**Background**

Small fabrication shops and farm workshops cut brackets, gussets and signs from 4 x 4 ft sheet by hand, slowly and with much grinding. They need a 4 x 4 ft CNC plasma cutting table, delivered complete with its cutter and controls, that one person can run.

**Goals**

- Hold a full sheet of mild steel, 1,219 mm square and up to 9.5 mm thick (111 kg), and cut through it.
- Cut over the sheet's full width, and over at least 1,000 mm of its length, without re-laying it.
- Follow contours at up to 3,000 mm/min and return to a point within 0.25 mm.
- Leave at least 50 mm free above the thickest sheet between cuts.
- Hold the sheet 850 to 1,100 mm above the floor.
- Cut at full power for five minutes in every ten.
- Keep dust and sparks out of the room without an extraction plant.
- Stop both motion and arc from one emergency stop at the operator's place.

**Constraints**

- 500 tables a year, at a selling price of no more than USD 6,500 complete.
- No more than 200 kg as delivered. It is moved by hand over a concrete floor and stands still at work.
- It travels on a flat pallet: no packed piece over 1,800 x 1,550 x 500 mm.
- The cutting power source comes away as a unit of 15 kg or less, so that one person can take it to be serviced. It meets IP21.
- Supplies on site: one 120 V, 15 A socket, one 240 V NEMA 6-50 socket, and shop air at 5 to 8 bar through a 1/4 NPT male fitting.
- Unheated indoor workshop, with metal dust and hot spatter near the cut. The cutter must not upset the controls.

# The design

**What has to move, and what has to stay still**

1. **The torch moves, the sheet lies still.** A moving bed would carry the 111 kg sheet and any water under it. With 90 litres that is 201 kg, or 201 N for 1 m/s², and it needs a metre of extra floor. A gantry of about 29 kg needs 29 N.

2. **The beam is held at both ends.** An arm of the same length held at one end bends 16 times as far under an end load as a two-ended beam under a middle load. Here a 5 kg carriage at midspan gives 50 × 1,532³ / (48 × 69,000 × 0.95 × 10⁶) = 0.06 mm.

**Catching fire and dust**

3. **Water instead of suction.** A downdraught bed needs the extraction plant that the brief rules out. A tray 1,390 mm square and 70 deep holds 90 litres at a depth of 47 mm. It is 1.5 mm stainless, as it stands wet.

4. **Loose slats.** Fourteen toothed slats of 2.5 mm plain steel sheet stand in slotted holders, tips at 968 mm. The arc eats them, so they lift out without tools. It would also burn the zinc off galvanised ones, whose fume is harmful to breathe, so they are left bare, though plain steel rusts in the water.

**A stand that packs flat**

5. **Bolted legs and tubes.** A welded stand is far taller than the 500 mm pallet limit. Four folded 3 mm legs and tubes 25 mm wide pack flat.

6. **Three bearers under the tray.** Sheet, water, tray and slats weigh about 2,500 N, and a middle bearer takes a quarter. Even with all of it at midspan, 625 × 1,369 / 4 / 1,228 = 174 MPa, under the steel's 235.

7. **Braked castors rated at 250 kg.** Rolled dry over an uneven floor, two opposite castors may carry the whole 176 kg, or 88 kg each. With water and sheet it is about 377 kg, or 94 kg on each of four. Few workshops have a level floor, though, and two alone take 377 / 2 = 189 kg on average, which is too much for castors of 150 kg. The one by the console takes more, and has 61 kg to spare for it. The wheels are 100 mm high and 40 wide. A castor that hangs free must be packed with steel plates, which aren't drawn yet, or the table would rock as the gantry crosses.

**Long guides at a workshop price**

8. **One extrusion for both tracks and the beam.** Ground profile rails need machined seats 1.4 to 1.6 m long. A 40 x 80 mm aluminium section with 8 mm hardened rods rolled into it needs none, and serves three places. Sealed grooved rollers run on the rods, the lower ones on eccentrics, with felt wipers between them. The price aim decides this.

9. **Tracks as long as the stand.** Of 1,400 mm, the end carriages take 216 and the buffers 24. The stops are set for 1,100 mm of travel. Cutting the whole 1,219 mm needs tracks at least 60 mm longer, hanging past the legs. The brief asks for 1,000, so I keep the short ones.

10. **Racks, with a motor on each side.** A toothed belt would lie open to hot spatter. With one motor the gantry's middle lies 769 mm off the driven teeth. Its rollers stand 170 mm apart, and would have to hold it square with 4.5 times the drive force. Each 24-tooth, module 1 pinion moves 75.4 mm a turn. At half its holding torque, each 1.9 N m motor gives 0.95 / 0.012 = 79 N.

11. **A bearing on each pinion.** On the tracks the teeth work 44 mm from the motor's face. A 6803 bearing 14.5 mm from them takes this long lever off the motor's shaft. On the beam the teeth lie 67 mm from the motor and 46.5 mm from the bearing, so it helps less there.

**Finding and following the sheet**

12. **A screw lifts the torch.** A belt would let it drop when power fails. A Tr8 x 2 screw, at an efficiency of 0.3, holds by itself. The 0.2 N m gear motor gives 2π × 0.2 × 0.3 / 0.002 = 188 N over 100 mm.

13. **The torch floats by 6 mm.** On touching the sheet it rises on a miniature rail and releases a switch. The lifter then backs off to pierce height, and arc voltage sets the gap from there.

**Starting an arc beside stepper signals**

14. **Air starts the arc.** A high-frequency starter would put noise into the sensor and step wires. Here air lifts a sprung electrode off the nozzle and so draws the pilot arc. The nozzle's orifice is 0.9 mm.

15. **The power source stands on the floor.** This keeps its mains parts away from the tray and makes it the unit that one person lifts. At 40 A and 96 V it gives 3.84 kW. It draws 32 A, which at 60% duty heats like 32 × √0.6 = 25 A, so a 35 A breaker suits. A 120 mm fan blows through 0.36 m² of fins.

16. **Controls at the front right leg.** The stop button's two contacts cut the controller's supply and the relays for drives and torch.

17. **A curtain round the arc.** Others in the shop wear no visor, so a welding curtain to ISO 25980 is to come in the box, 12 m long and 1.6 m high, with wire rope to hang it from walls or roof. Neither is in the drawn model yet. It goes round 2.9 x 2.9 m, which takes in table, cutter and operator, and leaves 0.4 m for its ends to overlap, so that no light gets out between them. Its top hangs at 2 m and the arc burns at 0.97 m, so light that clears it passes over people's heads. At 0.52 kg/m² it weighs 10 kg, or 11 kg with the rope.

**How it is made at 500 a year**

- Legs, tray, boxes, covers: laser-cut and folded, as this needs no special dies. Edges that hands meet are brushed or tumbled.
- Tubes and extrusions: sawn, then drilled or tapped in jigs. Racks are drilled on the mill, then toothed.
- Gantry and lifter plates: milled from 6061. One deck, turned over, serves both sides.
- Torch: turned from brass, copper, PEEK, polyimide and laminate, with a fired steatite cup.
- Cutter end frames: moulded in flame-retardant ABS. The many openings in their faces run along the mould's pull, and the walls have 1° of draft. The screw holes in the rims are drilled.
- Bought: castors, rods, rollers, bearings, motors, drivers, screw, miniature rail, cable chain, controller, supply, switches, transistor modules, capacitors, fan, air fittings, connectors and welding curtain.

**Order of assembly**

1. Weld feet and nuts into the legs; fit castors, tubes and bearers; equalise the diagonals.
2. Drop in tray and slats. Fit rods and racks to the tracks, slide on the side plates with their rollers, add the buffers and mount the tracks.
3. Fit upright, housing, bearing and pinion to each deck, with the bearing's inner ring backed from above, then the motor. Set the decks on the side plates.
4. Slide the carriage onto the beam, mount the beam and square the gantry. Fit the carriage's drive and the cable chain; wire the gantry's motors and put their covers on.
5. Build lifter and torch aside, and mount them.
6. Wire, test and shut the control box, then bolt it on. Fit the console.
7. Build the cutter: coils, partition, end frames, wiring, cover.
8. Lay the cables; test earth and insulation; calibrate.

**Check against the brief**

- Hold a full sheet: met; the slats' tips span 1,288 x 1,235 mm for its 1,219, and a bearer reaches 174 of 235 MPa. Cutting 9.5 mm: to be tested.
- Cutting area: met, 1,219 x 1,059 mm of a centred sheet, where 1,219 x 1,000 is asked.
- Speed: to be tested; the drives are laid out for 9,000 mm/min.
- Return within 0.25 mm: to be tested. A step is 0.047 mm at 1,600 a turn, and the teeth have 0.08 of play.
- Clearance: met, 78 mm against 50, under the carriage plate, the lowest part with the torch up.
- Sheet height: met, 968 mm, between 850 and 1,100.
- Five minutes in ten: to be tested; laid out for six.
- Dust and sparks: to be tested.
- Emergency stop: in the circuit; to be tested.
- Dry mass: about 186 kg by estimate with the cutter (tray and slats 57, stand 51, tracks 19, gantry 29, controls and cables 20, cutter 10), or 197 kg with the curtain too. This is too near 200 to call: it is to be weighed, and legs or tubes made lighter if it is over.
- Pallet: met, within 1,800 x 1,550 x 500 mm; the beam is 1,636 mm, the tray 1,390 square, the cutter 378 high.
- Power source: about 10 kg by estimate, to be weighed. IP21: to be tested.
- Supplies: the 5-15 and 6-50 plugs and the 1/4 NPT female inlet fit; full air flow from 5 bar is to be tested.
- Moving by hand, standing still at work, spatter and metal dust on the machine, interference with the controls: to be tested.
- Run by one person: not shown. Nobody lifts 111 kg alone, so the buyer must be asked whether the shop has a hoist.
- Price: not costed, which must be done before release. The shared extrusion, folded sheet and common deck serve it.

Weak spots that stay open:

- The rear 160 mm of a centred sheet is cut only after moving it.
- A bearer alone would sag about 7 mm under full load. The tray's walls help, and the height control must follow the rest.
- The torch has no breakaway for a sideways crash; one has to be designed.
- The work clamp can stand in the gantry's path. It must give way to one that stays below the carriage plate, at 1,056 mm.
- The far ends of X and Y have buffers but no switches, so travel limits must be set in the controller.
- The arc is unguarded, so the operator needs a visor, and so does anyone else inside the curtain. A tinted guard at the torch must be added, or the buyer asked to provide visors. The curtain must be hung afresh wherever the table is moved to.
- The tray must be drained before the table is moved, and on an uneven floor a castor that hangs free must be packed before the tray is filled.

design.py (build123d, millimetres) builds the pieces and their assembly, and ends with product, the parts list, where each made piece names the folder of its shop programs. Its other words: bodies: what moves as one, the first standing still; joins: how the copies of a body hold; joints: a tree, each at 0 in the pose drawn; stops: copies that meet at the end of a range; loops: pins that close a linkage; couples: gears, screws, belts and cables; followers: pushed along until they touch; springs: their two ends; order: each copy with the way it comes from, and how far; show: about six seconds of the product at work; beside: lies by the product; carries: the load of its use; yearly: how many are made in a year; spec: the ratings, loads, sizes and flows of such a product; drives: what moves each axis; tools: tool points with their payload; unit: two parts of one bought reducer or screw; harnesses: wires and cables with their ends, holds and runs, cut to length. Part 1 of 8:

FILE: design.py
"""4 x 4 ft CNC plasma cutting table with its console, control box and 40 A cutter."""

import math

from build123d import *


UP, DOWN, RIGHT, LEFT, REAR, FRONT = (0, 0, 1), (0, 0, -1), (1, 0, 0), (-1, 0, 0), (0, 1, 0), (0, -1, 0)
BOTH = (-1, 1)
CUT = Mode.SUBTRACT
CLEAR = {2: 2.4, 3: 3.4, 4: 4.5, 5: 5.5, 6: 6.6, 8: 9, 12: 13}  # clearance holes
HEAD_ROOM = {3: 6.5, 4: 8, 5: 10, 6: 13}  # counterbores
PITCH, FINE = {2: 0.4, 3: 0.5, 4: 0.7, 5: 0.8, 6: 1}, 1  # coarse threads; fine ones
SUNK_HEAD, LEAD_IN = 2.24, 0.5  # an ISO 10642 head over its thread; chamfer of a seat
PRESS, BEARING_PRESS, HOUSING_PRESS = 0.04, 0.006, 0.08  # interference on the diameter
REAMING, RELIEF = 0.2, 2  # what a reamer takes; length of a tool's run-out
TAPPING_HOLE, CLINCH_HOLE, STANDOFF_HOLE = 3.3, {4: 5.4, 5: 6.4, 6: 8.7}, {3: 4.2, 4: 7.1}  # in sheet: for a tapping screw 4.2, clinch nuts, clinch standoffs
PANEL_PLAY, MOULD_PLAY, SLANT_PLAY = 0.2, 0.3, 0.4  # round a part that goes through a sheet, a moulded wall, a leaning one
EDGE_BREAK = 0.3  # on the cut outline of sheet pieces that a hand meets and that are too large to tumble
CORNER_GAP, BOX_CORNER_GAP = 0.2, 0.4  # between folded walls: of the motor covers; of console, control box and lid

# Stand
HALF = 700  # centre to the legs' outer faces
CASTOR_H, CASTOR_D, CASTOR_W, CASTOR_TRAIL, CASTOR_INSET = 128, 100, 40, 36, 35
CASTOR_HEADINGS = (-10, -10, -20, -10)
LEG_T, LEG_W, LEG_TOE, LEG_TOP, LEG_KNEE = 3, 148, 88, 898, 278
PLATE_T, FOOT_T = 4, 6  # track end plates, feet
TUBE, TUBE_WALL, TUBE_R, TUBE_L = 25, 2, 3, 1386
TUBE_BOLTS = (20, 95)  # from the leg's corner
SLEEVE_D, SLEEVE_HOLE = 12.7, 13  # in the braces, round each bolt
TUBE_MID = HALF - LEG_T - TUBE / 2
TRAY_Z = 885
TOP_TUBE_Z, FRONT_BRACE_Z, SIDE_BRACE_Z = TRAY_Z - TUBE / 2, 298, 356
SIDE_TUBE_H, SIDE_TUBE_L, SIDE_TUBE_BOLTS = 40, 1340, (45, 120)
SIDE_TUBE_Z = TRAY_Z - TUBE - SIDE_TUBE_H / 2
BEARER_YS, BEARER_WINDOW = (-340, 0, 340), 16
RIVET_NUT_D, RIVET_NUT_HEAD, RIVET_NUT_L, RIVET_NUT_NECK = 11, 13, 13, 5  # countersunk blind rivet nut M8, as set
WELD_NUT_HOLE = 10.5  # DIN 929 M8
TIE, TIE_L, TIE_Z, TIE_BOLT = 16, 1220, 840, 110

# Tray and slats
TRAY, TRAY_H, TRAY_RIM, TRAY_R, SHEET_T = 1390, 70, 15, 4, 1.5
DRAIN_AT, DRAIN_THREAD, DRAIN_PITCH, DRAIN_L = (-300, 570), 20.96, 1.814, 18  # G1/2
EARTH_Y, TRAY_EARTH_X, LEG_EARTH_Z = -620, 600, 760
SLAT_N, SLAT_PITCH, SLAT_T, SLAT_H, SLAT_TOP = 14, 95, 2.5, 60, 968
TOOTH_N, TOOTH_PITCH, TOOTH_H = 29, 46, 22
SLAT_YS = [(k - (SLAT_N - 1) / 2) * SLAT_PITCH for k in range(SLAT_N)]
HOLDER_XS, HOLDER_W, HOLDER_H, HOLDER_L, HOLDER_T = (-560, 0, 560), 60, 56, 1300, 2
SLAT_PLAY = 0.3  # in the holders' slots, from which the slats lift out by hand

# One extrusion serves tracks and beam; its outer face looks to -y, and the rack lies in a rebate at +y
BAR_W, BAR_H, BAR_RECESS = 40, 80, 1.5
BAR_PORT_Z = 12
ROD_D, ROD_Y, ROD_Z, ROD_PLAY = 8, -11, 39, 0.3  # the play of a seat before its lips are rolled onto the rod
TRACK_X, TRACK_Z, TRACK_L = 788, 855, 2 * HALF
SPACER_Y, SPACER_Z, END_BOLT_Z = 580, 869, 830
BUFFER_D, BUFFER_Z = 12, 21
BUFFER_L, BUFFER_BORE, BUFFER_FLATS, BUFFER_STUD, BUFFER_RELIEF, TRACK_FOOT, BEAM_FOOT = 10, 8, 10, 7, 1.5, 16, 4  # on steel posts
ROLLER_D, ROLLER_W, ROLLER_ROOT, ROLLER_GROOVE = 24, 11, 21, ROD_D / 2 + 0.02
ROLLER_Z = ROD_Z + ROD_D / 2 + ROLLER_ROOT / 2
PLATE_GAP, CHEEK_T = 16, 10  # from the extrusion to a carriage's plate; side plates and decks
ROLLER_SPACER_L = BAR_W / 2 + PLATE_GAP + ROD_Y - ROLLER_W / 2
ECCENTRIC_D, ECCENTRIC_OFF, ECCENTRIC_FLATS, ECCENTRIC_SPIGOT = 10, 0.75, 14, 4
AXLE_HOLE, ECCENTRIC_HOLE, SPACER_NOSE = 6.1, 7.7, 2
WIPER_D, WIPER_W, FELT_BORE, WIPER_NECK, WIPER_FLATS, WIPER_STUD = 22, 10, 6.7, 7, 10, 9

# Racks and pinions
MODULE, PINION_TEETH, PRESSURE_ANGLE, BACKLASH = 1, 24, 20, 0.08
PINION_R = MODULE * PINION_TEETH / 2
PINION_FACE, PINION_HUB, PINION_LIFT, PINION_BORE_L, PINION_SCREW = 12, 17, 2, 15, 5
PINION_BEARING, FOOT_BEARING, BEARING_W, BEARING_LIP, LIP_BORE = 26, 16, 5, 2, 24  # 6803 and 625
PINION_SHOULDER, PINION_NOSE = 19, 16.8  # the hub below and above its bearing's seat
HOUSING_L, HOUSING_SPIGOT = 24, 7
RACK, RACK_L, RACK_GAPS, RACK_HOLE_Y, RACK_SINK = 15, 1386, 441, -8, 6.5
RACK_PLAY = 0.3  # behind a rack, which is set to its pinion in the play of its screws
RACK_SCREWS = [220 * k for k in range(-3, 4)]
PITCH_Y, RACK_Z = BAR_W / 2 - MODULE, BAR_H / 2 - RACK
NEMA, NEMA_HOLES, NEMA_PILOT, NEMA_SHAFT, NEMA_SHAFT_L, NEMA_FLANGE = 56.4, 47.14, 38.1, 8, 21, 5  # NEMA 23
NEMA_SEAT, KEY_HOLE, KEY_WINDOW = NEMA_PILOT + 0.1, 5, 12
Y_MOTOR_L, X_MOTOR_L = 76, 56
SENSOR_D, SENSOR_L, SENSOR_RISE, SENSOR_SINK = 8, 50, 5, 13  # home sensors look down on a screw head
CLIP_T, CLIP_TAB, CABLE_D, LEAD_D = 1.3, 6, 8, 14
GLAND_D, GLAND_PITCH, SMALL_GLAND_D, LUG_T = 16, 1.5, 8, 0.8
SMALL_SOCKET, LARGE_SOCKET, ROCKER_CUT = 16, 25, (28.5, 22)

# Gantry
X_TRAVEL, Y_TRAVEL, Z_TRAVEL = 1250, 1100, 100
GANTRY_Y, TRUCK_L, TRUCK_ROLLER = -190, 216, 85  # middle and length of the end carriages
Y_BUFFER = (Y_TRAVEL + TRUCK_L + BUFFER_D) / 2
SIDE_X = TRACK_X + BAR_W / 2 + PLATE_GAP
SIDE_LOW, DECK_Z = 778, 922
DECK_TOP = DECK_Z + CHEEK_T
DECK_SCREWS = (-95, 60, 95)
Y_MOTOR_X, Y_MOTOR_Y = TRACK_X - PITCH_Y - PINION_R, GANTRY_Y - 24
Y_SENSOR_DY, TARGET_Y = -61, -1
POST_X, POST_W, POST_T, POST_STEP, POST_RISE = 766, 116, 20, 64, 6
POST_Y = GANTRY_Y + 35
POST_SCREWS = (-44, 0, 44)
BEAM_Y, BEAM_Z, BEAM_L = POST_Y + (POST_T + BAR_W) / 2, 1130, 1636
BEAM_TOP = BEAM_Z + BAR_H / 2
BEAM_BOLTS = [(x, z) for x in (-35, 35) for z in (-23, 0)]  # about the upright's middle
HOOD_L, HOOD_W, HOOD_H, HOOD_X = 112, 96, 80, 770  # motor covers
HOOD_Y = POST_Y - (POST_T + HOOD_W) / 2
HOOD_SCREWS, HOOD_SCREW_Z = (-40, 40), 40
HOOD_SOCKETS = ((-22, 57), (22, 57), (0, 22))  # along y, above the deck
SOCKET_PLATE_T, SOCKET_PLATE_FOOT, SOCKET_PLATE_SCREWS = 2, 23, [(-16, s * 36) for s in BOTH]  # from the middle of its outer face
SOCKET_PLATE_X = HOOD_X + HOOD_L / 2
CAP_L, CAP_T = 58, 2
BEAM_CLIPS, LEAD_CLIP_Z = ((POST_X, 4), (POST_X, -23)), 45
LEFT_CABLE_AT, LEFT_CABLE_D = (-793, 18), 7.1  # through the left upright
DECK_EARTH_AT = (794, GANTRY_Y + 15)

# Cable chain
CHAIN_H, CHAIN_W, CHAIN_IN_H, CHAIN_IN_W, CHAIN_R, CHAIN_PITCH = 35, 73, 25, 57, 85, 46
CHAIN_Y, CHAIN_Z, CHAIN_BEND_X = BEAM_Y + 101, 1125, -534
LOWER_LINKS, BEND_LINKS, UPPER_LINKS = 17, 7, 6
CHAIN_LINKS = LOWER_LINKS + BEND_LINKS + UPPER_LINKS
CHAIN_KINK = 2 * math.degrees(math.asin(CHAIN_PITCH / 2 / CHAIN_R))  # between two links at their stop
CHAIN_PIN, CHAIN_PLAY, CHAIN_SHOULDER, CHAIN_BAR, CHAIN_SAG = 14, 0.4, 11, 16, 1  # the sag in degrees past straight
CHAIN_END_L, CHAIN_END_HOLES = 58, [(48, s * 22) for s in BOTH]  # from an end's pin
COMB_L, COMB_T, COMB_W, COMB_PITCH, COMB_TIE = 22, 4, 7, 12, 72  # the ends' teeth for cable ties
CHAIN_TOP = CHAIN_Z + 2 * CHAIN_R + CHAIN_H
GUTTER_X0, GUTTER_X1, GUTTER_W, GUTTER_SCREW_Z = -660, 660, 124, -18
GUTTER_SCREWS = (-630, -210, 210, 630)
CABLE_Y, LEAD_Y, CROSSING_Y = CHAIN_Y - COMB_PITCH, CHAIN_Y + COMB_PITCH, BEAM_Y + 34  # carriage cable, torch lead, left drive's cable
CABLE_TIES, LEAD_TIES, CROSSING_TIES = [(630, CABLE_Y - 30), (490, CABLE_Y)], [(630, LEAD_Y), (490, LEAD_Y)], (624, 312, 0, -312, -624)
GUTTER_TIES = CABLE_TIES + LEAD_TIES + [(x, CROSSING_Y) for x in CROSSING_TIES]

# Torch carriage and lifter: x and y count from the middle of the carriage plate's front face
CARRIAGE_X, CARRIAGE_W, CARRIAGE_T, CARRIAGE_LOW, CARRIAGE_TOP = -130, 120, 15, 1056, 1230
CARRIAGE_Y = BEAM_Y - BAR_W / 2 - PLATE_GAP - CARRIAGE_T
UPPER_ROLLER, LOWER_ROLLER = 28, 46
X_MOTOR_DX, X_MOTOR_DY = 31, BEAM_Y + PITCH_Y + PINION_R - CARRIAGE_Y
X_SENSOR_AT = (-14, BEAM_Y + TARGET_Y - CARRIAGE_Y)
MOUNT_T, MOUNT_W, MOUNT_SCREWS = 25, 97, (-50, 50)
DOG_X0, DOG_X1, DOG_T, DOG_H, DOG_SCREWS = -60, -16, 12, 16, (-52, -26)
X_BUFFERS = (-X_TRAVEL / 2 + DOG_X0 - BUFFER_D / 2, X_TRAVEL / 2 + DOG_X1 + BUFFER_D / 2)
FACE_SCREW_X = 150  # closes a third hole in line with the buffers
TOW_X0, TOW_X1, TOW_T, TOW_SCREWS = -60, 0, 3, ((-45, 88), (-15, 88))  # chain bracket
TOW_TIE_X, TOW_TIE_Z = TOW_X1 - 10, 1302
CARRIAGE_EARTH_AT, LOOM_CLIP_AT, LOOM_D = (-52, 42), (-22, 38), 5  # on the motor mount
LIFTER_W, LIFTER_D, LIFTER_LOW, LIFTER_TOP, LIFTER_BASE_T = 85, 58.5, 1096, 1285, 6
LIFTER_FOOT_T, LIFTER_HEAD_T = 12, 10
LIFTER_BOLTS = [(s * 15, z) for s in BOTH for z in (1141, 1200)]
LIFT_Y, LIFT_ROD_X, LIFT_ROD_D = -21, 28, 10
BUSH_D, BUSH_L, NUT_FLANGE, NUT_NECK, FOOT_LIP_BORE, DOWEL_HOLE = 12, 12, 22.5, 10.3, 12, 3.98
LIFT_DOWN = 40
BLOCK_W, BLOCK_D, BLOCK_H = 82, 26, 40
BLOCK_Z, BLOCK_FRONT = LIFTER_LOW + LIFTER_FOOT_T + LIFT_DOWN, LIFT_Y - BLOCK_D / 2
LIFT_END_Z, BLOCK_ENDS = BLOCK_Z + BLOCK_H + Z_TRAVEL - LIFT_DOWN, ((0, DOWN), (BLOCK_H, UP))
END_SCREW_X, COVER_SCREW_Y = 17, -28
NUT_SEAT, NUT_SCREW_X = 5.5, 8
GEARBOX_D, GEARBOX_L, GEARBOX_PCD, GEARBOX_SEAT, GEARBOX_SHAFT_L = 36, 26.5, 28, 22.1, 20
GEARBOX_Z, COUPLING_L = LIFTER_TOP + 10, 24
COUPLING_Z, COUPLING_SCREWS = GEARBOX_Z - GEARBOX_SHAFT_L - COUPLING_L / 2, (5, COUPLING_L - 5)
# The limit switches lie in a groove in the block's back, whose flank is their cam; they open 3.4 before the hard stops.
CAM_X, CAM_RAMP, CAM_GROOVES, SWITCH_PRESSED = 8, (4, 8), ((24, 6.8), (BLOCK_W / 2, 4.8)), 13.6  # grooves: to x, deep; from a switch's holes to its cam
LIMIT_X, LIMIT_IN, LIMIT_WIRE_X = CAM_X + SWITCH_PRESSED, 16.5, 38
LIMIT_ZS = (LIFT_END_Z - LIMIT_IN, BLOCK_Z - LIFT_DOWN + LIMIT_IN)
LIMIT_WIRES_AT, WIRE_HOLE, HEAD_GLAND_AT = (16.5, LIFT_END_Z + 17), 12, (30, -41)
FLOAT, FLOAT_RAIL_L, FLOAT_RAIL_H, FLOAT_W, FLOAT_T = 6, 55, 13, 70, 6
FLOAT_RAIL_SCREWS, FLOAT_BLOCK_HOLES = (10, 35), [(sx * 10, sy * 10) for sy in BOTH for sx in BOTH]  # mini rail 12 with its long block
FLOAT_Y, FLOAT_BLOCK_Z = BLOCK_FRONT - FLOAT_RAIL_H, BLOCK_Z + 24
FLOAT_PIN, FLOAT_PIN_L, TOUCH_AT = (17.5, BLOCK_Z + 34), 30, (-27, BLOCK_Z + 34)
GUARD_T, GUARD_TIE = 1, (-3.5, -28)
TOUCH_PIN = (TOUCH_AT[0] + 7.4, TOUCH_AT[1] + SWITCH_PRESSED + 2)  # the hanging torch holds the switch's roller pressed
CLAMP_Z, CLAMP_H, CLAMP_NECK, CLAMP_SLIT, CLAMP_SCREW_X, PINCH_X = 1056, 24, 26, 2, 7, -27
PAD_T, PAD_H = 4, 40
PAD_Z = CLAMP_Z - 2

# Torch: z counts from the nozzle's tip
TORCH_Y, TORCH_Z, TORCH_D, TORCH_L = -114, 1002, 32, 418
CLAMP_BACK = FLOAT_Y - FLOAT_T - PAD_T - TORCH_Y
BARREL_Z, BARREL_BORE, BARREL_THREAD, BARREL_THREAD_L, PLUG_RIM = 48, 24, 27, 11, 4
CLAMP_RING_BORE, CLAMP_RING_D, CLAMP_RING_L, CLAMP_RING_SQUEEZE, THRUST_D, THRUST_T = 12.5, 25.5, 14, 1.5, 25.7, 2  # the plug closes the ring to 11.1 on a lead of 12.7
BARREL_SOCKET = BARREL_THREAD_L - 1 + 2 * THRUST_T + CLAMP_RING_L - CLAMP_RING_SQUEEZE
THRUST_Z, BARREL_VENT_Z = TORCH_L - PLUG_RIM - BARREL_SOCKET, 370
CENTRING = 0.04  # play on the diameter of nozzle, electrode, diffuser and core in their seats
ORIFICE, NOZZLE_BORE, NOZZLE_CONE, NOZZLE_FLANGE, NOZZLE_SHOULDER, NOZZLE_TOP = 0.9, 9, 118, 14, 14, 17
ELECTRODE_Z, ELECTRODE_TIP, ELECTRODE_D, ELECTRODE_BORE, ELECTRODE_FLOOR = 4, 5, 7.5, 5.2, 10
ELECTRODE_COLLAR, ELECTRODE_COLLAR_D, ELECTRODE_FLATS, ELECTRODE_THREAD, ELECTRODE_STUD, ELECTRODE_RELIEF = 24, 10, 9, 8, 7, 2
HAFNIUM_D, HAFNIUM_L, HAFNIUM_ROOM = 2, 3, 0.5
DIFFUSER_D, DIFFUSER_BORE, DIFFUSER_GUIDE, DIFFUSER_FLANGE, DIFFUSER_SPIGOT = 16.5, 12.5, (20.5, 23), 2.5, 3
SWIRL_HOLE, SWIRL_OFF, SWIRL_Z, SHIELD_HOLE, SHIELD_HOLE_R, AIR_HOLE, AIR_HOLE_Z, VENT_HOLE = 1, 3, 19, 0.8, 8, 2.5, 25.5, 2
STEM_FLATS, STEM_Z, STEM_THREAD_L, STEM_BORE, STEM_PORT, STEM_PORT_Z, STEM_ROOF, TAIL_D = 10, 27, 8.5, 3.5, 3, 37.5, 39.5, 5
AIR_TUBE_D, AIR_TUBE_SEAT, AIR_TUBE_Z, AIR_TUBE_TOP = 4, 4.1, 12, 46
KEY_Z, KEY_D, KEY_PLAY, KEY_R, STEM_DROP = 41, 13.5, 0.1, 2.1, 1  # the insulator's flats; how far the stem comes out without a nozzle
PISTON_D, PISTON_TOP, BLOWBACK, RUNNING = 12.5, 57, 2, 0.06
STEM_NOSE, SPRING_ROOM, PISTON_ROOM_TOP = 11, 11, PISTON_TOP + BLOWBACK + 1  # below and above the piston
SPRING_D, SPRING_WIRE, SPRING_L, SPRING_FREE, SPRING_COILS = 9.5, 0.9, 16, 22, 5  # holds the electrode on the nozzle until the air lifts it
CORE_D, CORE_NECK, CORE_Z, CORE_NECK_Z, CORE_STOP, CORE_THREAD, CORE_THREAD_Z, CORE_TOP = 14.5, 13, 46, 66, 81, 10, 92, 102
STEM_FLATS_L = CORE_Z + STEM_DROP - STEM_Z
BODY_D, BODY_ROOM, BODY_COLLAR, BODY_NECK, BODY_Z, BODY_TOP, GLUE = 18, 15, 19.4, 16.5, 30, 86, 0.05  # the insulator
CAP_THREAD, CAP_THREAD_Z, CAP_SEAL_Z, CAP_SEAL_D, CAP_D, CAP_Z, CAP_TOP = 22, 32.5, 41, 23, 30, 29, BARREL_Z - 0.5
LINER_D, LINER_NOSE, LINER_BORE, LINER_MOUTH, LINER_COLLAR_Z, LINER_STEP = 25, 19.5, 17.5, 11.5, 23.5, 25
CUP_D, CUP_BORE, CUP_FLANGE, CUP_FLANGE_Z, CUP_PLAY, CUP_NUT_Z, CUP_THREAD = 23, 20, 25.5, 20.5, 0.25, 18, 27  # the cup's flange lies loose under its nut
CUP_NUT_THREAD_Z = LINER_COLLAR_Z - FINE
ANODE_Z, ANODE_COLLAR, ANODE_TOP = CAP_THREAD_Z + 1, CAP_SEAL_Z + 0.5, BARREL_Z + BARREL_THREAD_L + 3
FLUTE_N, FLUTE_D, FLUTE_AT, FLUTE_TOP = 12, 8, 18.3, 41  # the cap's grip
SEAL_CORD, GROOVE_W, PISTON_SEAL_AT, CAP_SEAL_AT, CONTACT_AT = 1.5, 2, 51, 44, 54.5  # O-rings and contact ring
PISTON_GROOVE, CAP_GROOVE = 1.3, 1.2  # deep; the sliding ring is squeezed 13 %, the still one 20 %
PILOT_R, PILOT_D, PILOT_HOLE, PILOT_Z, PILOT_L = 10.75, 1.5, 1.6, 56, 11  # its joint lies 19 under the insulator's rim

# Console: placed by the middle of the controller's lower edge; its frame lies in the middle of the face
CONSOLE_OUT, CONSOLE_Z, CONSOLE_TILT, CONSOLE_TURN = 937, 1000, 35, 45
CONSOLE_W, CONSOLE_H, CONSOLE_D, CONSOLE_BACK_T = 332, 210, 117, 3
PANEL_W, PANEL_H, PANEL_T, PANEL_CUT_W, PANEL_CUT_H = 320, 198, 5, 290, 170
PANEL_STUDS = [(sx * 152, sy * 60) for sx in BOTH for sy in BOTH]
SCREEN_AT, SCREEN_W, SCREEN_H = (-53, 22), 160, 84
KEY_ROW, START_X, STOP_X, USB_X = -66, 59, 87, 131
KEYS_AT = {"function": [(-122 + 21.3 * k, KEY_ROW) for k in range(8)],
           "pad": [(53 + 18 * c, 68 - 20 * r - 4 * (r > 3 or r == 3 and c > 2)) for c in range(5) for r in range(6)] + [(111, KEY_ROW)]}
CONSOLE_SCREWS = (-70, 70)
STOP_AT, CONSOLE_SOCKET, CONTROLLER_SOCKET, CONTROLLER_D = (55, -76), (100, -72), (20, 0), 55
CONSOLE_TIE_AT = (65, -36)
ARM_X, ARM_BOLT_X, ARM_BOLT_ZS, ARM_T, ARM_R = 683, 658, (692, 776), 6, 8
ARM_SCREWS = [(x, s * 50) for x in (4, 46) for s in BOTH]

# Control box: its frame lies in the middle of the back, x to the right, y up, z to the front
BOX_X, BOX_Z, BOX_W, BOX_H, BOX_D, BOX_RIM = 701.5, 491, 375, 322, 146.5, 18
LID_FLANGE, LID_PLAY, LID_GAP, LID_SEAL_T, LID_SPACER_D = 14, 0.5, 2, 3, 8  # the spacers let the seal be squeezed by a third
LID_Z = BOX_D + LID_GAP
VENTS_AT, VENT_W, VENT_CUT, VENT_FRONT, VENT_BACK = [(s * 75, 70) for s in BOTH], 116.5, 92, 16, 18  # in the left wall
BOX_BOLTS = [(x, z) for x in (575, 670) for z in (385, 620)]  # from inside the leg, so that the box goes on and off shut
LID_SCREWS = [(sx * (BOX_W / 2 - 14), sy * (BOX_H / 2 - 11)) for sx in BOTH for sy in BOTH]
BOX_SOCKETS = ((123, 112), (49, 112), (127, 58), (86, 112), (97, 58))  # link, mains, console, two spare
GANTRY_SOCKET, ROCKER_AT = (56, 58), (-35, 106)
GEAR_W, GEAR_H, GEAR_T, GEAR_Z = 330, 280, 3, 12
GEAR_SCREWS = [(sx * 157, sy * 132) for sx in BOTH for sy in BOTH]
SUPPLY_X = -92
SUPPLY_SCREWS = [(SUPPLY_X + sx * 25, sy * 75) for sx in BOTH for sy in BOTH]
CARRIER_W, CARRIER_L, CARRIER_WINGS = 100, 170, (143, 96)  # the supply comes out to the front on this plate
CARRIER_SCREWS = [(SUPPLY_X + sx * 64.5, sy * 40) for sx in BOTH for sy in BOTH]
DRIVER_XS, DRIVER_Y, DRIVER_HOLE, DRIVER_H, DRIVER_BLOCK, DRIVER_PITCH = (0, 50, 100), 68, 56, 75.5, 30, 5.08
BOARD_AT, BOARD_W, BOARD_H, BOARD_LIFT = (62, -62), 160, 100, 8
BOARD_T, BOARD_INSET = 1.6, 5
GEAR_TIES = [(x, -128) for x in (115, 20, -75)]
EDGE_TIES = {"console": (131, 42), "gantry": (141, 12), "link 1": (153, 70), "link 2": (153, -5), "mains": (153, -100)}
TIE_RAIL_W, TIE_RAIL_H, TIE_RAIL_L, TIE_RAIL_FOOT, TIE_RAIL_SCREW = 24, 72, 141, 13.5, 78
GEAR_NUTS = [(x, DRIVER_Y + s * DRIVER_HOLE) for x in DRIVER_XS for s in BOTH] + [(DRIVER_XS[1] + s * TIE_RAIL_SCREW, DRIVER_Y) for s in BOTH] + CARRIER_SCREWS
POWER_TIES, MOTOR_TIE = (-34, -16, 30), 46  # on the tie rail
WALL_TIE_AT, TIE_MOUNT_W, TIE_MOUNT_H = (-25, 133), 19, 4.5
FUSE_AT, FUSE_L, FUSE_TAB = (135, 105), 34, 3.5  # in the box's floor
BOX_EARTH_AT, BOX_BOND_AT, LID_EARTH_AT = (-100, 65), (-168, 80), (90, -100)  # on right wall, back and lid
ROCKER_TABS, ROCKER_POLE = (0, 10), 5.5

# Cutter: its frame lies on the floor under the middle of the front
CUTTER_AT, CUTTER_TURN = (1153, -733), -6
CUTTER_W, CUTTER_L, CUTTER_H, CUTTER_FOOT = 190, 354, 378, 12
FRAME_D, FRAME_WALL, FRAME_R, ARCH_R, FRAME_FILLET, FRAME_LAP, DRAFT = 42, 3, 10, 26, 1.2, 14, 1
FACE_W, FACE_H, FACE_R, FACE_Z = 166, 300, 5, 176
FACE_KNEE, KNEE_R, FACE_LEAN, FACE_SINK = 204, 40, 6, 6
CASE_T, CASE_W, CASE_LOW, CASE_TOP = 1.2, 183.2, 17, 333.5
CASE_L = CUTTER_L - 2 * (FRAME_D - FRAME_LAP)
CASE_SCREW_Y, CASE_SCREW_ZS = FRAME_D - 7, (40, 180, 310)
HOOP_L, HOOP_R, COVER_L = 32, 10, CUTTER_L - 2 * (FRAME_D + MOULD_PLAY)  # the cover lies between the frames, on two hoops
HOOP_SCREW_Y, HOOP_SCREW_ZS = FRAME_D + 10, (70, 215)
GRIP_W, GRIP_H, GRIP_R, GRIP_Z = 154, 20, 6, 347
HANDLE_W, HANDLE_H = 40, 14.5
HANDLE_TOP = CUTTER_H - FRAME_WALL - 0.25
LOUVRE_N, LOUVRE_PITCH, LOUVRE_GAP, LOUVRE_Z = 7, 15.5, 7, 98
BLADE_H, BLADE_ROOT, BLADE_TIP, BLADE_DRAFT = 4.5, 2.2, 1.4, 0.2
GAUGE_AT, AIR_KNOB_AT, AMP_KNOB_AT, DISPLAY_AT, MODE_AT = (-44, 92), (-50, 42), (6, 46), (42, 92), (48, 46)  # on the leaning face
LAMPS_AT = ((68, 54), (68, 38))
GAUGE_D, REGULATOR_D, POT_D, BUTTON_D, LAMP_D, UNION_D, INLET_D, DISPLAY_W, DISPLAY_H = 40, 30, 7, 12, 5, 16, 22, 40, 20  # where they go through the frames
OUTLET_Z, TORCH_OUTLET, PILOT_OUTLET, TRIGGER_OUTLET, WORK_OUTLET, POST_H = 54, -56, -18, 16, 54, 22
FAN_X, FAN_Z, FAN, FAN_HOLES, FAN_HOLE = -22, 140, 120, 105, 4.4  # on the rear
INTAKE_SLOT, INTAKE_BAR, INTAKE_SLOTS = (29, 4), 2.4, (3, 18)  # no fingertip passes a slot of 4
INLET_AT, CORD_AT, LINK_AT, POWER_AT = (-50, 240), (50, 240), (-40, 295), (55, 295)  # on the rear
CORD_D, CORD_GLAND_D, BREAKER_BODY, BREAKER_SCREW, BREAKER_TERMINAL, BREAKER_POLE = 14.5, 25, (51, 38, 38), 21, 11, 19
CUTTER_FEET = [(s * 68, y) for s in BOTH for y in (62, CUTTER_L - 62)]
CASE_FLOOR, FAN_T, PANEL_PART_L, HOSE_BORE = CASE_LOW + CASE_T, 25, 16, 5
GAUGE_L, REGULATOR_L, REGULATOR_PORTS, POT_L, DISPLAY_L = 38, 54, ((8, -6), (-8, -6), (0, 11)), 15, 16  # ports: in, out, gauge
INLET_L, INLET_NIPPLE, OUTLET_L, OUTLET_BLOCK = 26, 13.16, 30, 11
NIB_W, NIB_H, OUTLET_FLANGE, UNION_FLATS, FERRULE_D, BOOT_L, POWER_HOSE_D = 3, 3, 24, 19, 13, 60, 10  # two nibs key each 40 A terminal in the wall
SENSE_PORT_Z, SENSE_THREAD, SENSE_PITCH, SENSE_STUD, SENSE_L, SENSE_TAB = -33, 9.73, 0.907, 8, 30, 5  # G1/8 pressure switch under the regulator
TRAP_L, TRAP_PORT, TRAP_DROP = 36, 8, 82
WORK_PIN_D, WORK_PIN_END, BAYONET_D, BAYONET_R, BAYONET_Z = 9, -9, 3, 6.2, -5  # weld cable pin 9
FLOOR_TIE_AT = (-52, 74)
TRAP_AT = (-INLET_AT[0], CUTTER_L - FACE_SINK - INLET_L - TRAP_L / 2)
FLOOR_EARTHS_AT, PARTITION_EARTH_AT = ((-30, 306), (62, 110)), (45, -95)  # for the cord and the partition's strap
COVER_EARTH_AT, HOOP_EARTH_AT = (100, 66), (50, 250)  # on the right side; their strap lets the cover be lifted clear

# Inverter: its frame lies in the middle of the heat sink's face, x to the front, y up, z to the left
PARTITION_Y, PARTITION_L, PARTITION_TOP, PARTITION_FLANGE = 220, 190, 184, 22
FLANGE_SCREWS, BRACE_SCREWS, FLANGE_SCREW_Z, BRACE_W = (-75, 0, 75), (-9, 9), -11, 32
GROMMETS_AT, GROMMET_D, PARTITION_TIES = ((82, -39), (82, 64)), 16, ((-80, -5), (80, 48))
VALVE_AT, VALVE_TAB, VALVE_SCREW, VALVE_PORT, VALVE_TABS = (98, 30, 56), (44, 72), 7, 28, (5.5, -19, 44)
VALVE_TIE_AT = (VALVE_AT[0], VALVE_AT[1] + 14, 16)
LINK_TIE_AT = (85, PARTITION_TOP, FLANGE_SCREW_Z)  # on the upper flange
# The duct leads two thirds of the fan's air, 19 l/s, through 0.36 m2 of fins: 0.14 K/W, or 40 K for 330 W at 60 % duty.
SINK_L, SINK_W, SINK_BASE, FIN_H, FIN_T, FIN_PITCH, FIN_GAPS, OUTER_FIN_T = 136, 142, 14, 68, 1.5, 6, 19, 4
FINS_W, SINK_H = FIN_GAPS * FIN_PITCH - FIN_T + 2 * OUTER_FIN_T, SINK_BASE + FIN_H
DUCT_T, DUCT_END, DUCT_SCREWS, DUCT_SCREW_Z = 1, -96, (-45, 45), -48
SINK_SCREWS = [(sx * 55, sy * 65) for sx in BOTH for sy in BOTH]
MODULES_AT, MODULE_H, MODULE_PITCH, MODULE_HOLE, MODULE_PLATE = ((-5, 35), (-5, -5)), 30, 23, 40, 3
GATE_PINS, GATE_SOCKET = [(-42, s * y) for s in BOTH for y in (9, 13.5)], (-53, 0, 40)
RECTIFIER_Y, RECTIFIER_H, RECTIFIER_HOLE, RECTIFIER_PLATE = -45, 12, 15, 2
RECTIFIERS_AT = ((MODULES_AT[0][0] - MODULE_PITCH / 2, RECTIFIER_Y), (42, RECTIFIER_Y))  # mains, output
RECTIFIER_TERMINALS = [(sx * 7.5, sy * 6.4) for sy in BOTH for sx in BOTH]
BUS_W, BUS_T, THERMOSTAT_AT = 17, 1.5, (53, 4)
LINK_FILM, BLOCKING_FILM, FILM_TAB_W, FILM_TAB_T, FILM_REACH = (42, 17, 28, MODULE_PITCH), (57, 25, 35, 36), 12, 0.8, 8  # long, wide, high, between the tabs
LEAD_POST_AT, LEAD_POST_FLATS, LEAD_POST_STUD = (MODULES_AT[0][0] + MODULE_PITCH + BLOCKING_FILM[3], MODULES_AT[0][1]), 14, 7
PILLAR_D, PILLAR_H, TOROID_D, TOROID_H = 10, 12, 24, 10  # the current transformer lies round a pillar on the lower module's output
SNUBBER_AT, SNUBBER_W, SNUBBER_H, SNUBBER_HOLES = (79, 8), 30, 66, [(0, s * 28) for s in BOTH]
SNUBBER_FEET = [(SNUBBER_AT[0] + x, SNUBBER_AT[1] + y) for x, y in SNUBBER_HOLES]
CUTTER_BOARD_Y, POWER_BOARD_W, POWER_BOARD_T = 125, 180, 2
COILS_AT = ((-50, 236), (-50, 139))  # transformer and choke, on the cutter's floor
E_W, E_H, E_D, E_BACK, E_INSIDE, E_LEG = 65, 32.8, 27, 10.2, 45, 19.7  # core E 65/32/27
FORMER_W, FORMER_D, FORMER_R, BOBBIN_H, BOBBIN_FLANGE = 22.6, 30, 2, 44, 1.5
WINDING_BUILD, BARRIER_T, WRAP_T, STRAP_T, STRAP_SCREW = 4.7, 0.6, 0.5, 1, 41
FULL_BUILD, WINDING_H = 2 * WINDING_BUILD + BARRIER_T, BOBBIN_H - 2 * BOBBIN_FLANGE
MARGIN, LEAD_GAP = 4, 24  # barrier and wraps reach this far past the windings: 8.6 of creepage from mains to output, 6.2 to the cores
COPPER_H = WINDING_H - 2 * MARGIN

TABLE_PLUG, CUTTER_PLUG, TABLE_PLUG_AT, CUTTER_PLUG_AT, PLUG_TURN = 24, 50, (870, 215), (1025, -240), 200  # on the floor behind the cutter
TABLE_CORD_L, CUTTER_CORD_L = 2000, 2100
CLAMP_BITE = 18
WORK_CLAMP_AT = (5 * TOOTH_PITCH, SLAT_YS[3], SLAT_TOP - CLAMP_BITE)

# Frames of the modules
TRACKS = [Pos(s * TRACK_X, 0, TRACK_Z) * Rot(0, 0, 90 * s) for s in (1, -1)]  # right, left
TRUCKS = [Pos(0, GANTRY_Y, 0) * track for track in TRACKS]
BEAM = Pos(0, BEAM_Y, BEAM_Z)
CHAIN = Pos(CHAIN_BEND_X, CHAIN_Y, CHAIN_Z + CHAIN_H / 2 + CHAIN_R) * Rot(0, 0, 180)
CARRIAGE = Pos(CARRIAGE_X, CARRIAGE_Y, 0)
TORCH = CARRIAGE * Pos(0, TORCH_Y, TORCH_Z)
CONSOLE = Pos(CONSOLE_OUT, -CONSOLE_OUT, CONSOLE_Z) * Rot(0, 0, CONSOLE_TURN) * Rot(CONSOLE_TILT, 0, 0) * Pos(0, PANEL_H / 2, -3)
ARM = Pos(ARM_X, -HALF, ARM_BOLT_ZS[0]) * Rot(0, 0, CONSOLE_TURN - 90)
BOX = Pos(BOX_X, -HALF, BOX_Z) * Rot(90, 0, 0)
CUTTER = Pos(*CUTTER_AT, 0) * Rot(0, 0, CUTTER_TURN)
CUTTER_REAR = CUTTER * Pos(0, CUTTER_L, 0) * Rot(0, 0, 180)
FACE = Pos(0, FACE_SINK, FACE_KNEE) * Rot(90 - FACE_LEAN, 0, 0)  # the cutter's control face, in its front frame
INVERTER = CUTTER * Location(Plane((0, PARTITION_Y, FAN_Z), FRONT, LEFT))


# ---------------------------------------------------------------- features

def at(x, y, z, way=UP, across=None):
    """A place whose z axis points along way."""
    return Location(Plane((x, y, z), x_dir=across or (REAR if abs(way[0]) > 0.9 else RIGHT), z_dir=way))


def block(x0, x1, y0, y1, z0, z1, mode=Mode.ADD):
    with Locations(((x0 + x1) / 2, (y0 + y1) / 2, (z0 + z1) / 2)):
        Box(abs(x1 - x0), abs(y1 - y0), abs(z1 - z0), mode=mode)


def boss(d, z0, z1, places=((0, 0, 0),), mode=Mode.ADD):
    with Locations(*places), Locations((0, 0, (z0 + z1) / 2)):
        Cylinder(d / 2, abs(z1 - z0), mode=mode)


def holes(d, depth, places):
    """Holes that go in against each place's z axis."""
    boss(d, -depth, 0, places, CUT)


def core_hole(d, pitch=None):
    return round(d - (pitch or PITCH[d]), 2)


def tapped(d, depth, places):
    """Blind threads; the core hole goes three pitches further."""
    holes(d, depth, places)
    holes(core_hole(d), depth + 3 * PITCH[d], places)


def seat(d, depth, places):
    """Bores with a lead-in, for what is pressed or pushed in."""
    with Locations(*places):
        CounterSinkHole(d / 2, d / 2 + LEAD_IN, depth, 90)


def countersunk(d, depth, places):
    """Seats for ISO 10642 screws."""
    with Locations(*places):
        CounterSinkHole(CLEAR[d] / 2, SUNK_HEAD * d / 2, depth, 90)


def outline(points, plane=Plane.XY, r=0):
    with BuildSketch(plane) as sketch:
        with BuildLine():
            Polyline(*points, close=True)
        make_face()
        if r:
            fillet(sketch.vertices(), r)
    return sketch.sketch


def rounded(w, h, r, plane=Plane.XY, centres=((0, 0),)):
    with BuildSketch(plane) as sketch:
        with Locations(*centres):
            RectangleRounded(w, h, r)
    return sketch.sketch


def hexagon(flats, z):
    with BuildSketch(Plane.XY.offset(z)) as sketch:
        RegularPolygon(flats / 2, 6, major_radius=False)
    return sketch.sketch


def turned(*points, mode=Mode.ADD):
    """Revolves (radius, z) points about z."""
    revolve(outline(points, Plane.XZ), Axis.Z, mode=mode)


def folded(points, t, plane=Plane.XY, r=None):
    """The section of a bent sheet. The points are the corners of one face; the metal lies to their left."""
    line = [Vector(p) for p in points]
    ways = [(b - a).normalized() for a, b in zip(line, line[1:])]
    lefts = [Vector(-w.Y, w.X) for w in ways]
    other = [p + (m + n) * (t / (1 + m.dot(n))) for p, m, n in zip(line, lefts[:1] + lefts, lefts + lefts[-1:])]
    with BuildSketch(plane) as sketch:
        with BuildLine():
            Polyline(*line, *other[::-1], close=True)
        make_face()
        for k in range(1, len(line) - 1):
            inner, outer = (other[k], line[k]) if ways[k - 1].cross(ways[k]).Z > 0 else (line[k], other[k])
            for corner, radius in ((inner, r or t), (outer, (r or t) + t)):
                fillet(sketch.vertices().sort_by_distance(corner)[0], radius)
    return sketch.sketch


def pan(length, width, height, t, rim=0, gap=CORNER_GAP):
    """A sheet on z = 0 with four walls folded up and closed corners; the two walls along x may have a rim folded inward."""
    for span, run, plane, lip in ((length, width, Plane.XZ, 0), (width, length, Plane.YZ, rim)):
        side = [(span / 2, 0), (span / 2, height)] + [(span / 2 - lip, height)] * bool(lip)
        extrude(folded([(-x, z) for x, z in side[::-1]] + side, t, plane), run / 2 - 2 * t, both=True)
    top = height - 2 * t * bool(rim)
    for s in BOTH:
        block(s * length / 2, s * (length / 2 - t), t + gap - width / 2, width / 2 - t - gap, 2 * t, top)
        block(-length / 2, length / 2, s * width / 2, s * (width / 2 - t), 2 * t, top)


def break_edges(sheet, t, size, shortest=0, slots=False):
    """Chamfers the cut outline of a sheet piece on both faces, and its slots if asked. With a size of 0 the piece stays as the laser leaves it."""
    if size:
        cut_faces = [face for face in sheet.faces() if 2 * face.area < 1.1 * t * sum(edge.length for edge in face.edges())]
        cut_edges = {edge for face in cut_faces for edge in face.edges() if edge.length > shortest and not edge.is_closed}
        rims = [face if slots else face.outer_wire() for face in sheet.faces() if face not in cut_faces]
        chamfer([edge for rim in rims for edge in rim.edges() if edge in cut_edges], size)


def box_tube(w, h, wall, length):
    """Steel tube along x."""
    extrude(rounded(w, h, TUBE_R, Plane.YZ), length / 2, both=True)
    extrude(rounded(w - 2 * wall, h - 2 * wall, TUBE_R - wall, Plane.YZ), length / 2, both=True, mode=CUT)


def nema_corners(x=0, y=0, z=0):
    return [(x + sx * NEMA_HOLES / 2, y + sy * NEMA_HOLES / 2, z) for sx in BOTH for sy in BOTH]


# ---------------------------------------------------------------- stand

def plain_leg():
    """The outer corner stands on the origin."""
    high, knee = LEG_TOP - CASTOR_H, LEG_KNEE - CASTOR_H
    front = [(b, z) for b in TUBE_BOLTS for z in (TOP_TUBE_Z, FRONT_BRACE_Z)]
    side = [(b, SIDE_BRACE_Z) for b in TUBE_BOLTS] + [(b, SIDE_TUBE_Z) for b in SIDE_TUBE_BOLTS]
    with BuildPart() as leg:
        extrude(folded([(-LEG_W, 0), (0, 0), (0, LEG_W)], LEG_T), high, dir=UP)
        for plane, s in ((Plane.XZ, -1), (Plane.YZ, 1)):
            extrude(outline([(s * LEG_TOE, 0), (s * LEG_W, 0), (s * LEG_W, knee)], plane), LEG_T, both=True, mode=CUT)
            extrude(outline([(s * (LEG_W - 20), high), (s * LEG_W, high), (s * LEG_W, high - 14)], plane), LEG_T, both=True, mode=CUT)
        holes(CLEAR[8], LEG_T, [at(-b, 0, z - CASTOR_H, FRONT) for b, z in front] + [at(0, b, z - CASTOR_H, RIGHT) for b, z in side])
        holes(WELD_NUT_HOLE, LEG_T, [at(-TUBE_BOLTS[0], 0, END_BOLT_Z - CASTOR_H, FRONT)])
        holes(CLEAR[6], LEG_T, [at(-TIE_BOLT, 0, TIE_Z - CASTOR_H, FRONT), at(0, HALF - SPACER_Y, SPACER_Z - CASTOR_H, RIGHT)])
    return leg.part


def make_left_leg(edge_break=EDGE_BREAK):
    with BuildPart() as leg:
        add(plain_leg())
        mirror(about=Plane.YZ, mode=Mode.REPLACE)
        break_edges(leg, LEG_T, edge_break)
    return leg.part


def make_right_leg(edge_break=EDGE_BREAK):
    """Front right, with the holes for console arm and control box; the rear left leg is the same piece."""
    with BuildPart() as leg:
        add(plain_leg())
        holes(WELD_NUT_HOLE, LEG_T, [at(ARM_BOLT_X - HALF, 0, z - CASTOR_H, FRONT) for z in ARM_BOLT_ZS])
        holes(CLEAR[8], LEG_T, [at(x - HALF, 0, z - CASTOR_H, FRONT) for x, z in BOX_BOLTS])
        break_edges(leg, LEG_T, edge_break)
    return leg.part


def make_foot_plate():
    """Welded into the leg's toe; the castor's stem is the origin."""
    near, far = LEG_T - CASTOR_INSET, LEG_TOE - CASTOR_INSET
    with BuildPart() as foot:
        extrude(outline([(near + 4, near), (far, near), (far, near + 22), (near + 22, far), (near, far), (near, near + 4)]), FOOT_T, dir=UP)
        Hole(CLEAR[12] / 2)
    return foot.part


def make_frame_tube():
    """One of the four braces. Its bolts clamp the wall at -y through sleeves, which go in by the other wall."""
    with BuildPart() as tube:
        box_tube(TUBE, TUBE, TUBE_WALL, TUBE_L)
        for d, side in ((CLEAR[8], -1), (SLEEVE_HOLE, 1)):
            holes(d, TUBE_WALL, [at(s * (HALF - b), side * TUBE / 2, 0, (0, side, 0)) for s in BOTH for b in TUBE_BOLTS])
    return tube.part


def make_brace_sleeve():
    return make_ring(SLEEVE_D - 2 * TUBE_WALL, SLEEVE_D, TUBE - TUBE_WALL)


TOP_TUBE_NUTS = [at(s * (HALF - b), -TUBE / 2, 0, FRONT) for s in BOTH for b in TUBE_BOLTS]
SIDE_TUBE_NUTS = [at(s * (HALF - b), -TUBE / 2, 0, FRONT) for s in BOTH for b in SIDE_TUBE_BOLTS] + [at(y, 0, SIDE_TUBE_H / 2) for y in BEARER_YS]


def rivet_nut_seats(places):
    with Locations(*places):
        CounterSinkHole(RIVET_NUT_D / 2, RIVET_NUT_HEAD / 2, TUBE_WALL, 90)


def make_top_tube():
    """Front and rear, under the tray."""
    with BuildPart() as tube:
        box_tube(TUBE, TUBE, TUBE_WALL, TUBE_L)
        rivet_nut_seats(TOP_TUBE_NUTS)
    return tube.part


def make_side_tube():
    with BuildPart() as tube:
        box_tube(TUBE, SIDE_TUBE_H, TUBE_WALL, SIDE_TUBE_L)
        rivet_nut_seats(SIDE_TUBE_NUTS)
    return tube.part


def make_tray_bearer():
    with BuildPart() as tube:
        box_tube(TUBE, TUBE, TUBE_WALL, 2 * TUBE_MID + TUBE)
        holes(CLEAR[8], TUBE, [(s * TUBE_MID, 0, TUBE / 2) for s in BOTH])
        holes(BEARER_WINDOW, TUBE_WALL, [(s * TUBE_MID, 0, TUBE / 2) for s in BOTH])  # the bolt's head lies inside, under the tray
    return tube.part


def make_tie_bar():
    with BuildPart() as bar:
        Box(TIE_L, TIE, TIE)
        holes(6, TIE, [at(s * (HALF - TIE_BOLT), -TIE / 2, 0, FRONT) for s in BOTH])
    return bar.part


def make_castor_head():
    with BuildPart() as head:
        turned((0, 25), (5, 25), (6, 24), (6, -12), (22, -12), (25, -14), (25, -17), (6, -17), (6, -19.9), (8.5, -19.9), (8.5, -22), (0, -22))
        extrude(hexagon(30, 0), -12)
    return head.part

def make_castor_fork():
    top, axle, inside, t = -17.2, CASTOR_D / 2 - CASTOR_H, CASTOR_W + 4, 2.5
    with BuildPart() as fork:
        boss(58, top - t, top)
        for s in BOTH:
            with BuildSketch(Plane.XZ.offset(s * (inside + t) / 2)):
                Polygon((-24, top), (-22, top - 14), (CASTOR_TRAIL - 8, axle - 7), (CASTOR_TRAIL + 10, axle), (CASTOR_TRAIL + 6, top), align=None)
                with Locations((CASTOR_TRAIL, axle)):
                    Circle(11)
            extrude(amount=t / 2, both=True)
        pedal = [(20, top - t), (62, top - t), (80, top - 7), (112, top + 4)]
        extrude(folded(pedal, t, Plane.XZ), inside / 2 - 3, both=True)
        pivot = [at(CASTOR_TRAIL, 0, axle, way) for way in (FRONT, REAR)]
        boss(8, 0, inside / 2, pivot)
        boss(14, inside / 2 + t, inside / 2 + t + 4, pivot)
        holes(12.2, t, [(0, 0, top)])
    return fork.part


def make_castor_wheel():
    with BuildPart() as wheel:
        Cylinder(CASTOR_D / 2, CASTOR_W)
        fillet(wheel.edges().filter_by(GeomType.CIRCLE), 9)
        holes(70, 6, [at(0, 0, s * CASTOR_W / 2, (0, 0, s)) for s in BOTH])
        Cylinder(10, CASTOR_W + 3.6)
        Hole(4.1)
    return wheel.part


# ---------------------------------------------------------------- tray

def make_tray(edge_break=EDGE_BREAK):
    """Floor, front and rear; the sides are TIG welded on."""
    wall = [(TRAY / 2, 0), (TRAY / 2, TRAY_H), (TRAY / 2 - TRAY_RIM, TRAY_H)]
    with BuildPart() as tray:
        extrude(folded([(-y, z) for y, z in wall[::-1]] + wall, SHEET_T, Plane.YZ, TRAY_R), TRAY / 2 - SHEET_T, both=True)
        holes(26.3, SHEET_T, [(*DRAIN_AT, SHEET_T)])
        break_edges(tray, SHEET_T, edge_break)
    return tray.part


def make_tray_side(edge_break=EDGE_BREAK):
    """The outer face on x = 0; the rim lies between those of front and rear."""
    rim = TRAY / 2 - TRAY_RIM - 0.3
    with BuildPart() as side:
        extrude(rounded(TRAY, TRAY_H, TRAY_R + SHEET_T, Plane.YZ, [(0, TRAY_H / 2)]), -SHEET_T)
        extrude(rounded(2 * (rim + SHEET_T), 6 * SHEET_T, 0.7, Plane.YZ, [(0, TRAY_H)]), -SHEET_T, mode=CUT)
        extrude(folded([(0, TRAY_H / 2), (0, TRAY_H), (-TRAY_RIM, TRAY_H)], SHEET_T, Plane.XZ), rim, both=True)
        break_edges(side, SHEET_T, edge_break)
    return side.part


def make_drain_boss():
    """G1/2 port"""
    with BuildPart() as drain:
        turned((DRAIN_THREAD / 2, SHEET_T), (13, SHEET_T), (13, 0), (15, 0), (15, -DRAIN_L), (DRAIN_THREAD / 2, -DRAIN_L))
    return drain.part


def make_drain_plug():
    with BuildPart() as plug:
        boss(DRAIN_THREAD, -14, 0)
        boss(26, 0, 4)
        extrude(hexagon(10, 4), -7, mode=CUT)
    return plug.part


def make_slat_holder(edge_break=EDGE_BREAK):
    seat = SLAT_TOP - SLAT_H - TRAY_Z - SHEET_T
    with BuildPart() as holder:
        extrude(folded([(-HOLDER_W / 2, HOLDER_H), (-HOLDER_W / 2, 0), (HOLDER_W / 2, 0), (HOLDER_W / 2, HOLDER_H)], HOLDER_T, Plane.XZ), HOLDER_L / 2, both=True)
        with Locations(*[(0, y, seat + HOLDER_H / 2) for y in SLAT_YS]):
            Box(HOLDER_W, SLAT_T + SLAT_PLAY, HOLDER_H, mode=CUT)
        break_edges(holder, HOLDER_T, edge_break)
    return holder.part


def make_slat(edge_break=EDGE_BREAK):
    half = TOOTH_N * TOOTH_PITCH / 2
    tips = [half - (k + 0.5) * TOOTH_PITCH for k in range(TOOTH_N)]
    teeth = [p for x in tips for p in ((x + 1, SLAT_H), (x - 1, SLAT_H), (x - TOOTH_PITCH / 2, SLAT_H - TOOTH_H))]
    with BuildPart() as slat:
        extrude(outline([(-half, 0), (half, 0), (half, SLAT_H - TOOTH_H), *teeth]), SLAT_T, dir=UP)
        break_edges(slat, SLAT_T, edge_break)
    return slat.part


# ---------------------------------------------------------------- tracks, racks and rollers

def end_plate(lower_edge):
    """A track's end plate about the track's axis, x outward and y up."""
    inner, top = HALF - TRACK_X - 35, TRAY_Z - TRACK_Z
    extrude(outline([(inner, top), *lower_edge, (28, 42), (-6, 42), (-6, 23), (HALF - TRACK_X - 2, 23), (HALF - TRACK_X - 9, top)], r=2), PLATE_T, dir=UP)
    holes(CLEAR[6], PLATE_T, [(0, s * BAR_PORT_Z, PLATE_T) for s in BOTH])
    holes(CLEAR[8], PLATE_T, [(HALF - TUBE_BOLTS[0] - TRACK_X, z - TRACK_Z, PLATE_T) for z in (TOP_TUBE_Z, END_BOLT_Z)])


def make_track_end_plate():
    with BuildPart() as plate:
        end_plate([(HALF - TRACK_X - 35, -42), (28, -42)])
    return plate.part


def make_hanger_plate():
    """The front left end plate, which reaches down to a hanger for coiled leads."""
    with BuildPart() as plate:
        end_plate([(HALF - TRACK_X - 35, -110), (80, -106), (80, -93), (28, -93)])
        extrude(rounded(34, 42, 3, centres=[(-1, -63)]), PLATE_T, mode=CUT)
        extrude(rounded(18, 42, 3, centres=[(-80, -65)]), PLATE_T, mode=CUT)
    return plate.part


def make_track_spacer():
    with BuildPart() as spacer:
        boss(20, 0, TRACK_X - BAR_W / 2 - HALF)
        Hole(CLEAR[6] / 2)
    return spacer.part


def guide_section(play=0):
    """Three voids, two screw ports, the rack's rebate and a seat for a rod above and below; with play, the seats are still open."""
    voids = [[(-12, -31), (14, -31), (14, -14.5), (-12, -14.5)], [(-12, 14.5), (1.5, 14.5), (1.5, 31), (-12, 31)],
             [(-12, -9.5), (14, -9.5), (14, 19), (7.5, 19), (7.5, 9.5), (-12, 9.5)]]
    voids = [outline(void, r=1) for void in voids]
    with BuildSketch(Plane.YZ) as section:
        RectangleRounded(BAR_W, BAR_H, 1)
        with Locations((-BAR_W / 2, 0)):
            Rectangle(2 * BAR_RECESS, 56, mode=CUT)
        with Locations((BAR_W / 2, BAR_H / 2)):
            Rectangle(2 * (RACK + RACK_PLAY), 2 * RACK, mode=CUT)
        add(voids, mode=CUT)
        with Locations((0, -BAR_PORT_Z), (0, BAR_PORT_Z)):
            Circle(5.5)
            Circle(core_hole(6) / 2, mode=CUT)
        with Locations(*[(ROD_Y, s * (ROD_Z + play / 2)) for s in BOTH]):
            Circle((ROD_D + play) / 2, mode=CUT)
    return section.sketch


def guide_bar(length, play):
    """The extrusion along x, tapped in its ports and for the rack."""
    extrude(guide_section(play), length / 2, both=True)
    holes(6, 18, [at(s * length / 2, 0, z, (s, 0, 0)) for s in BOTH for z in (-BAR_PORT_Z, BAR_PORT_Z)])
    holes(4, 10, [(x, PITCH_Y + RACK_HOLE_Y, RACK_Z) for x in RACK_SCREWS])
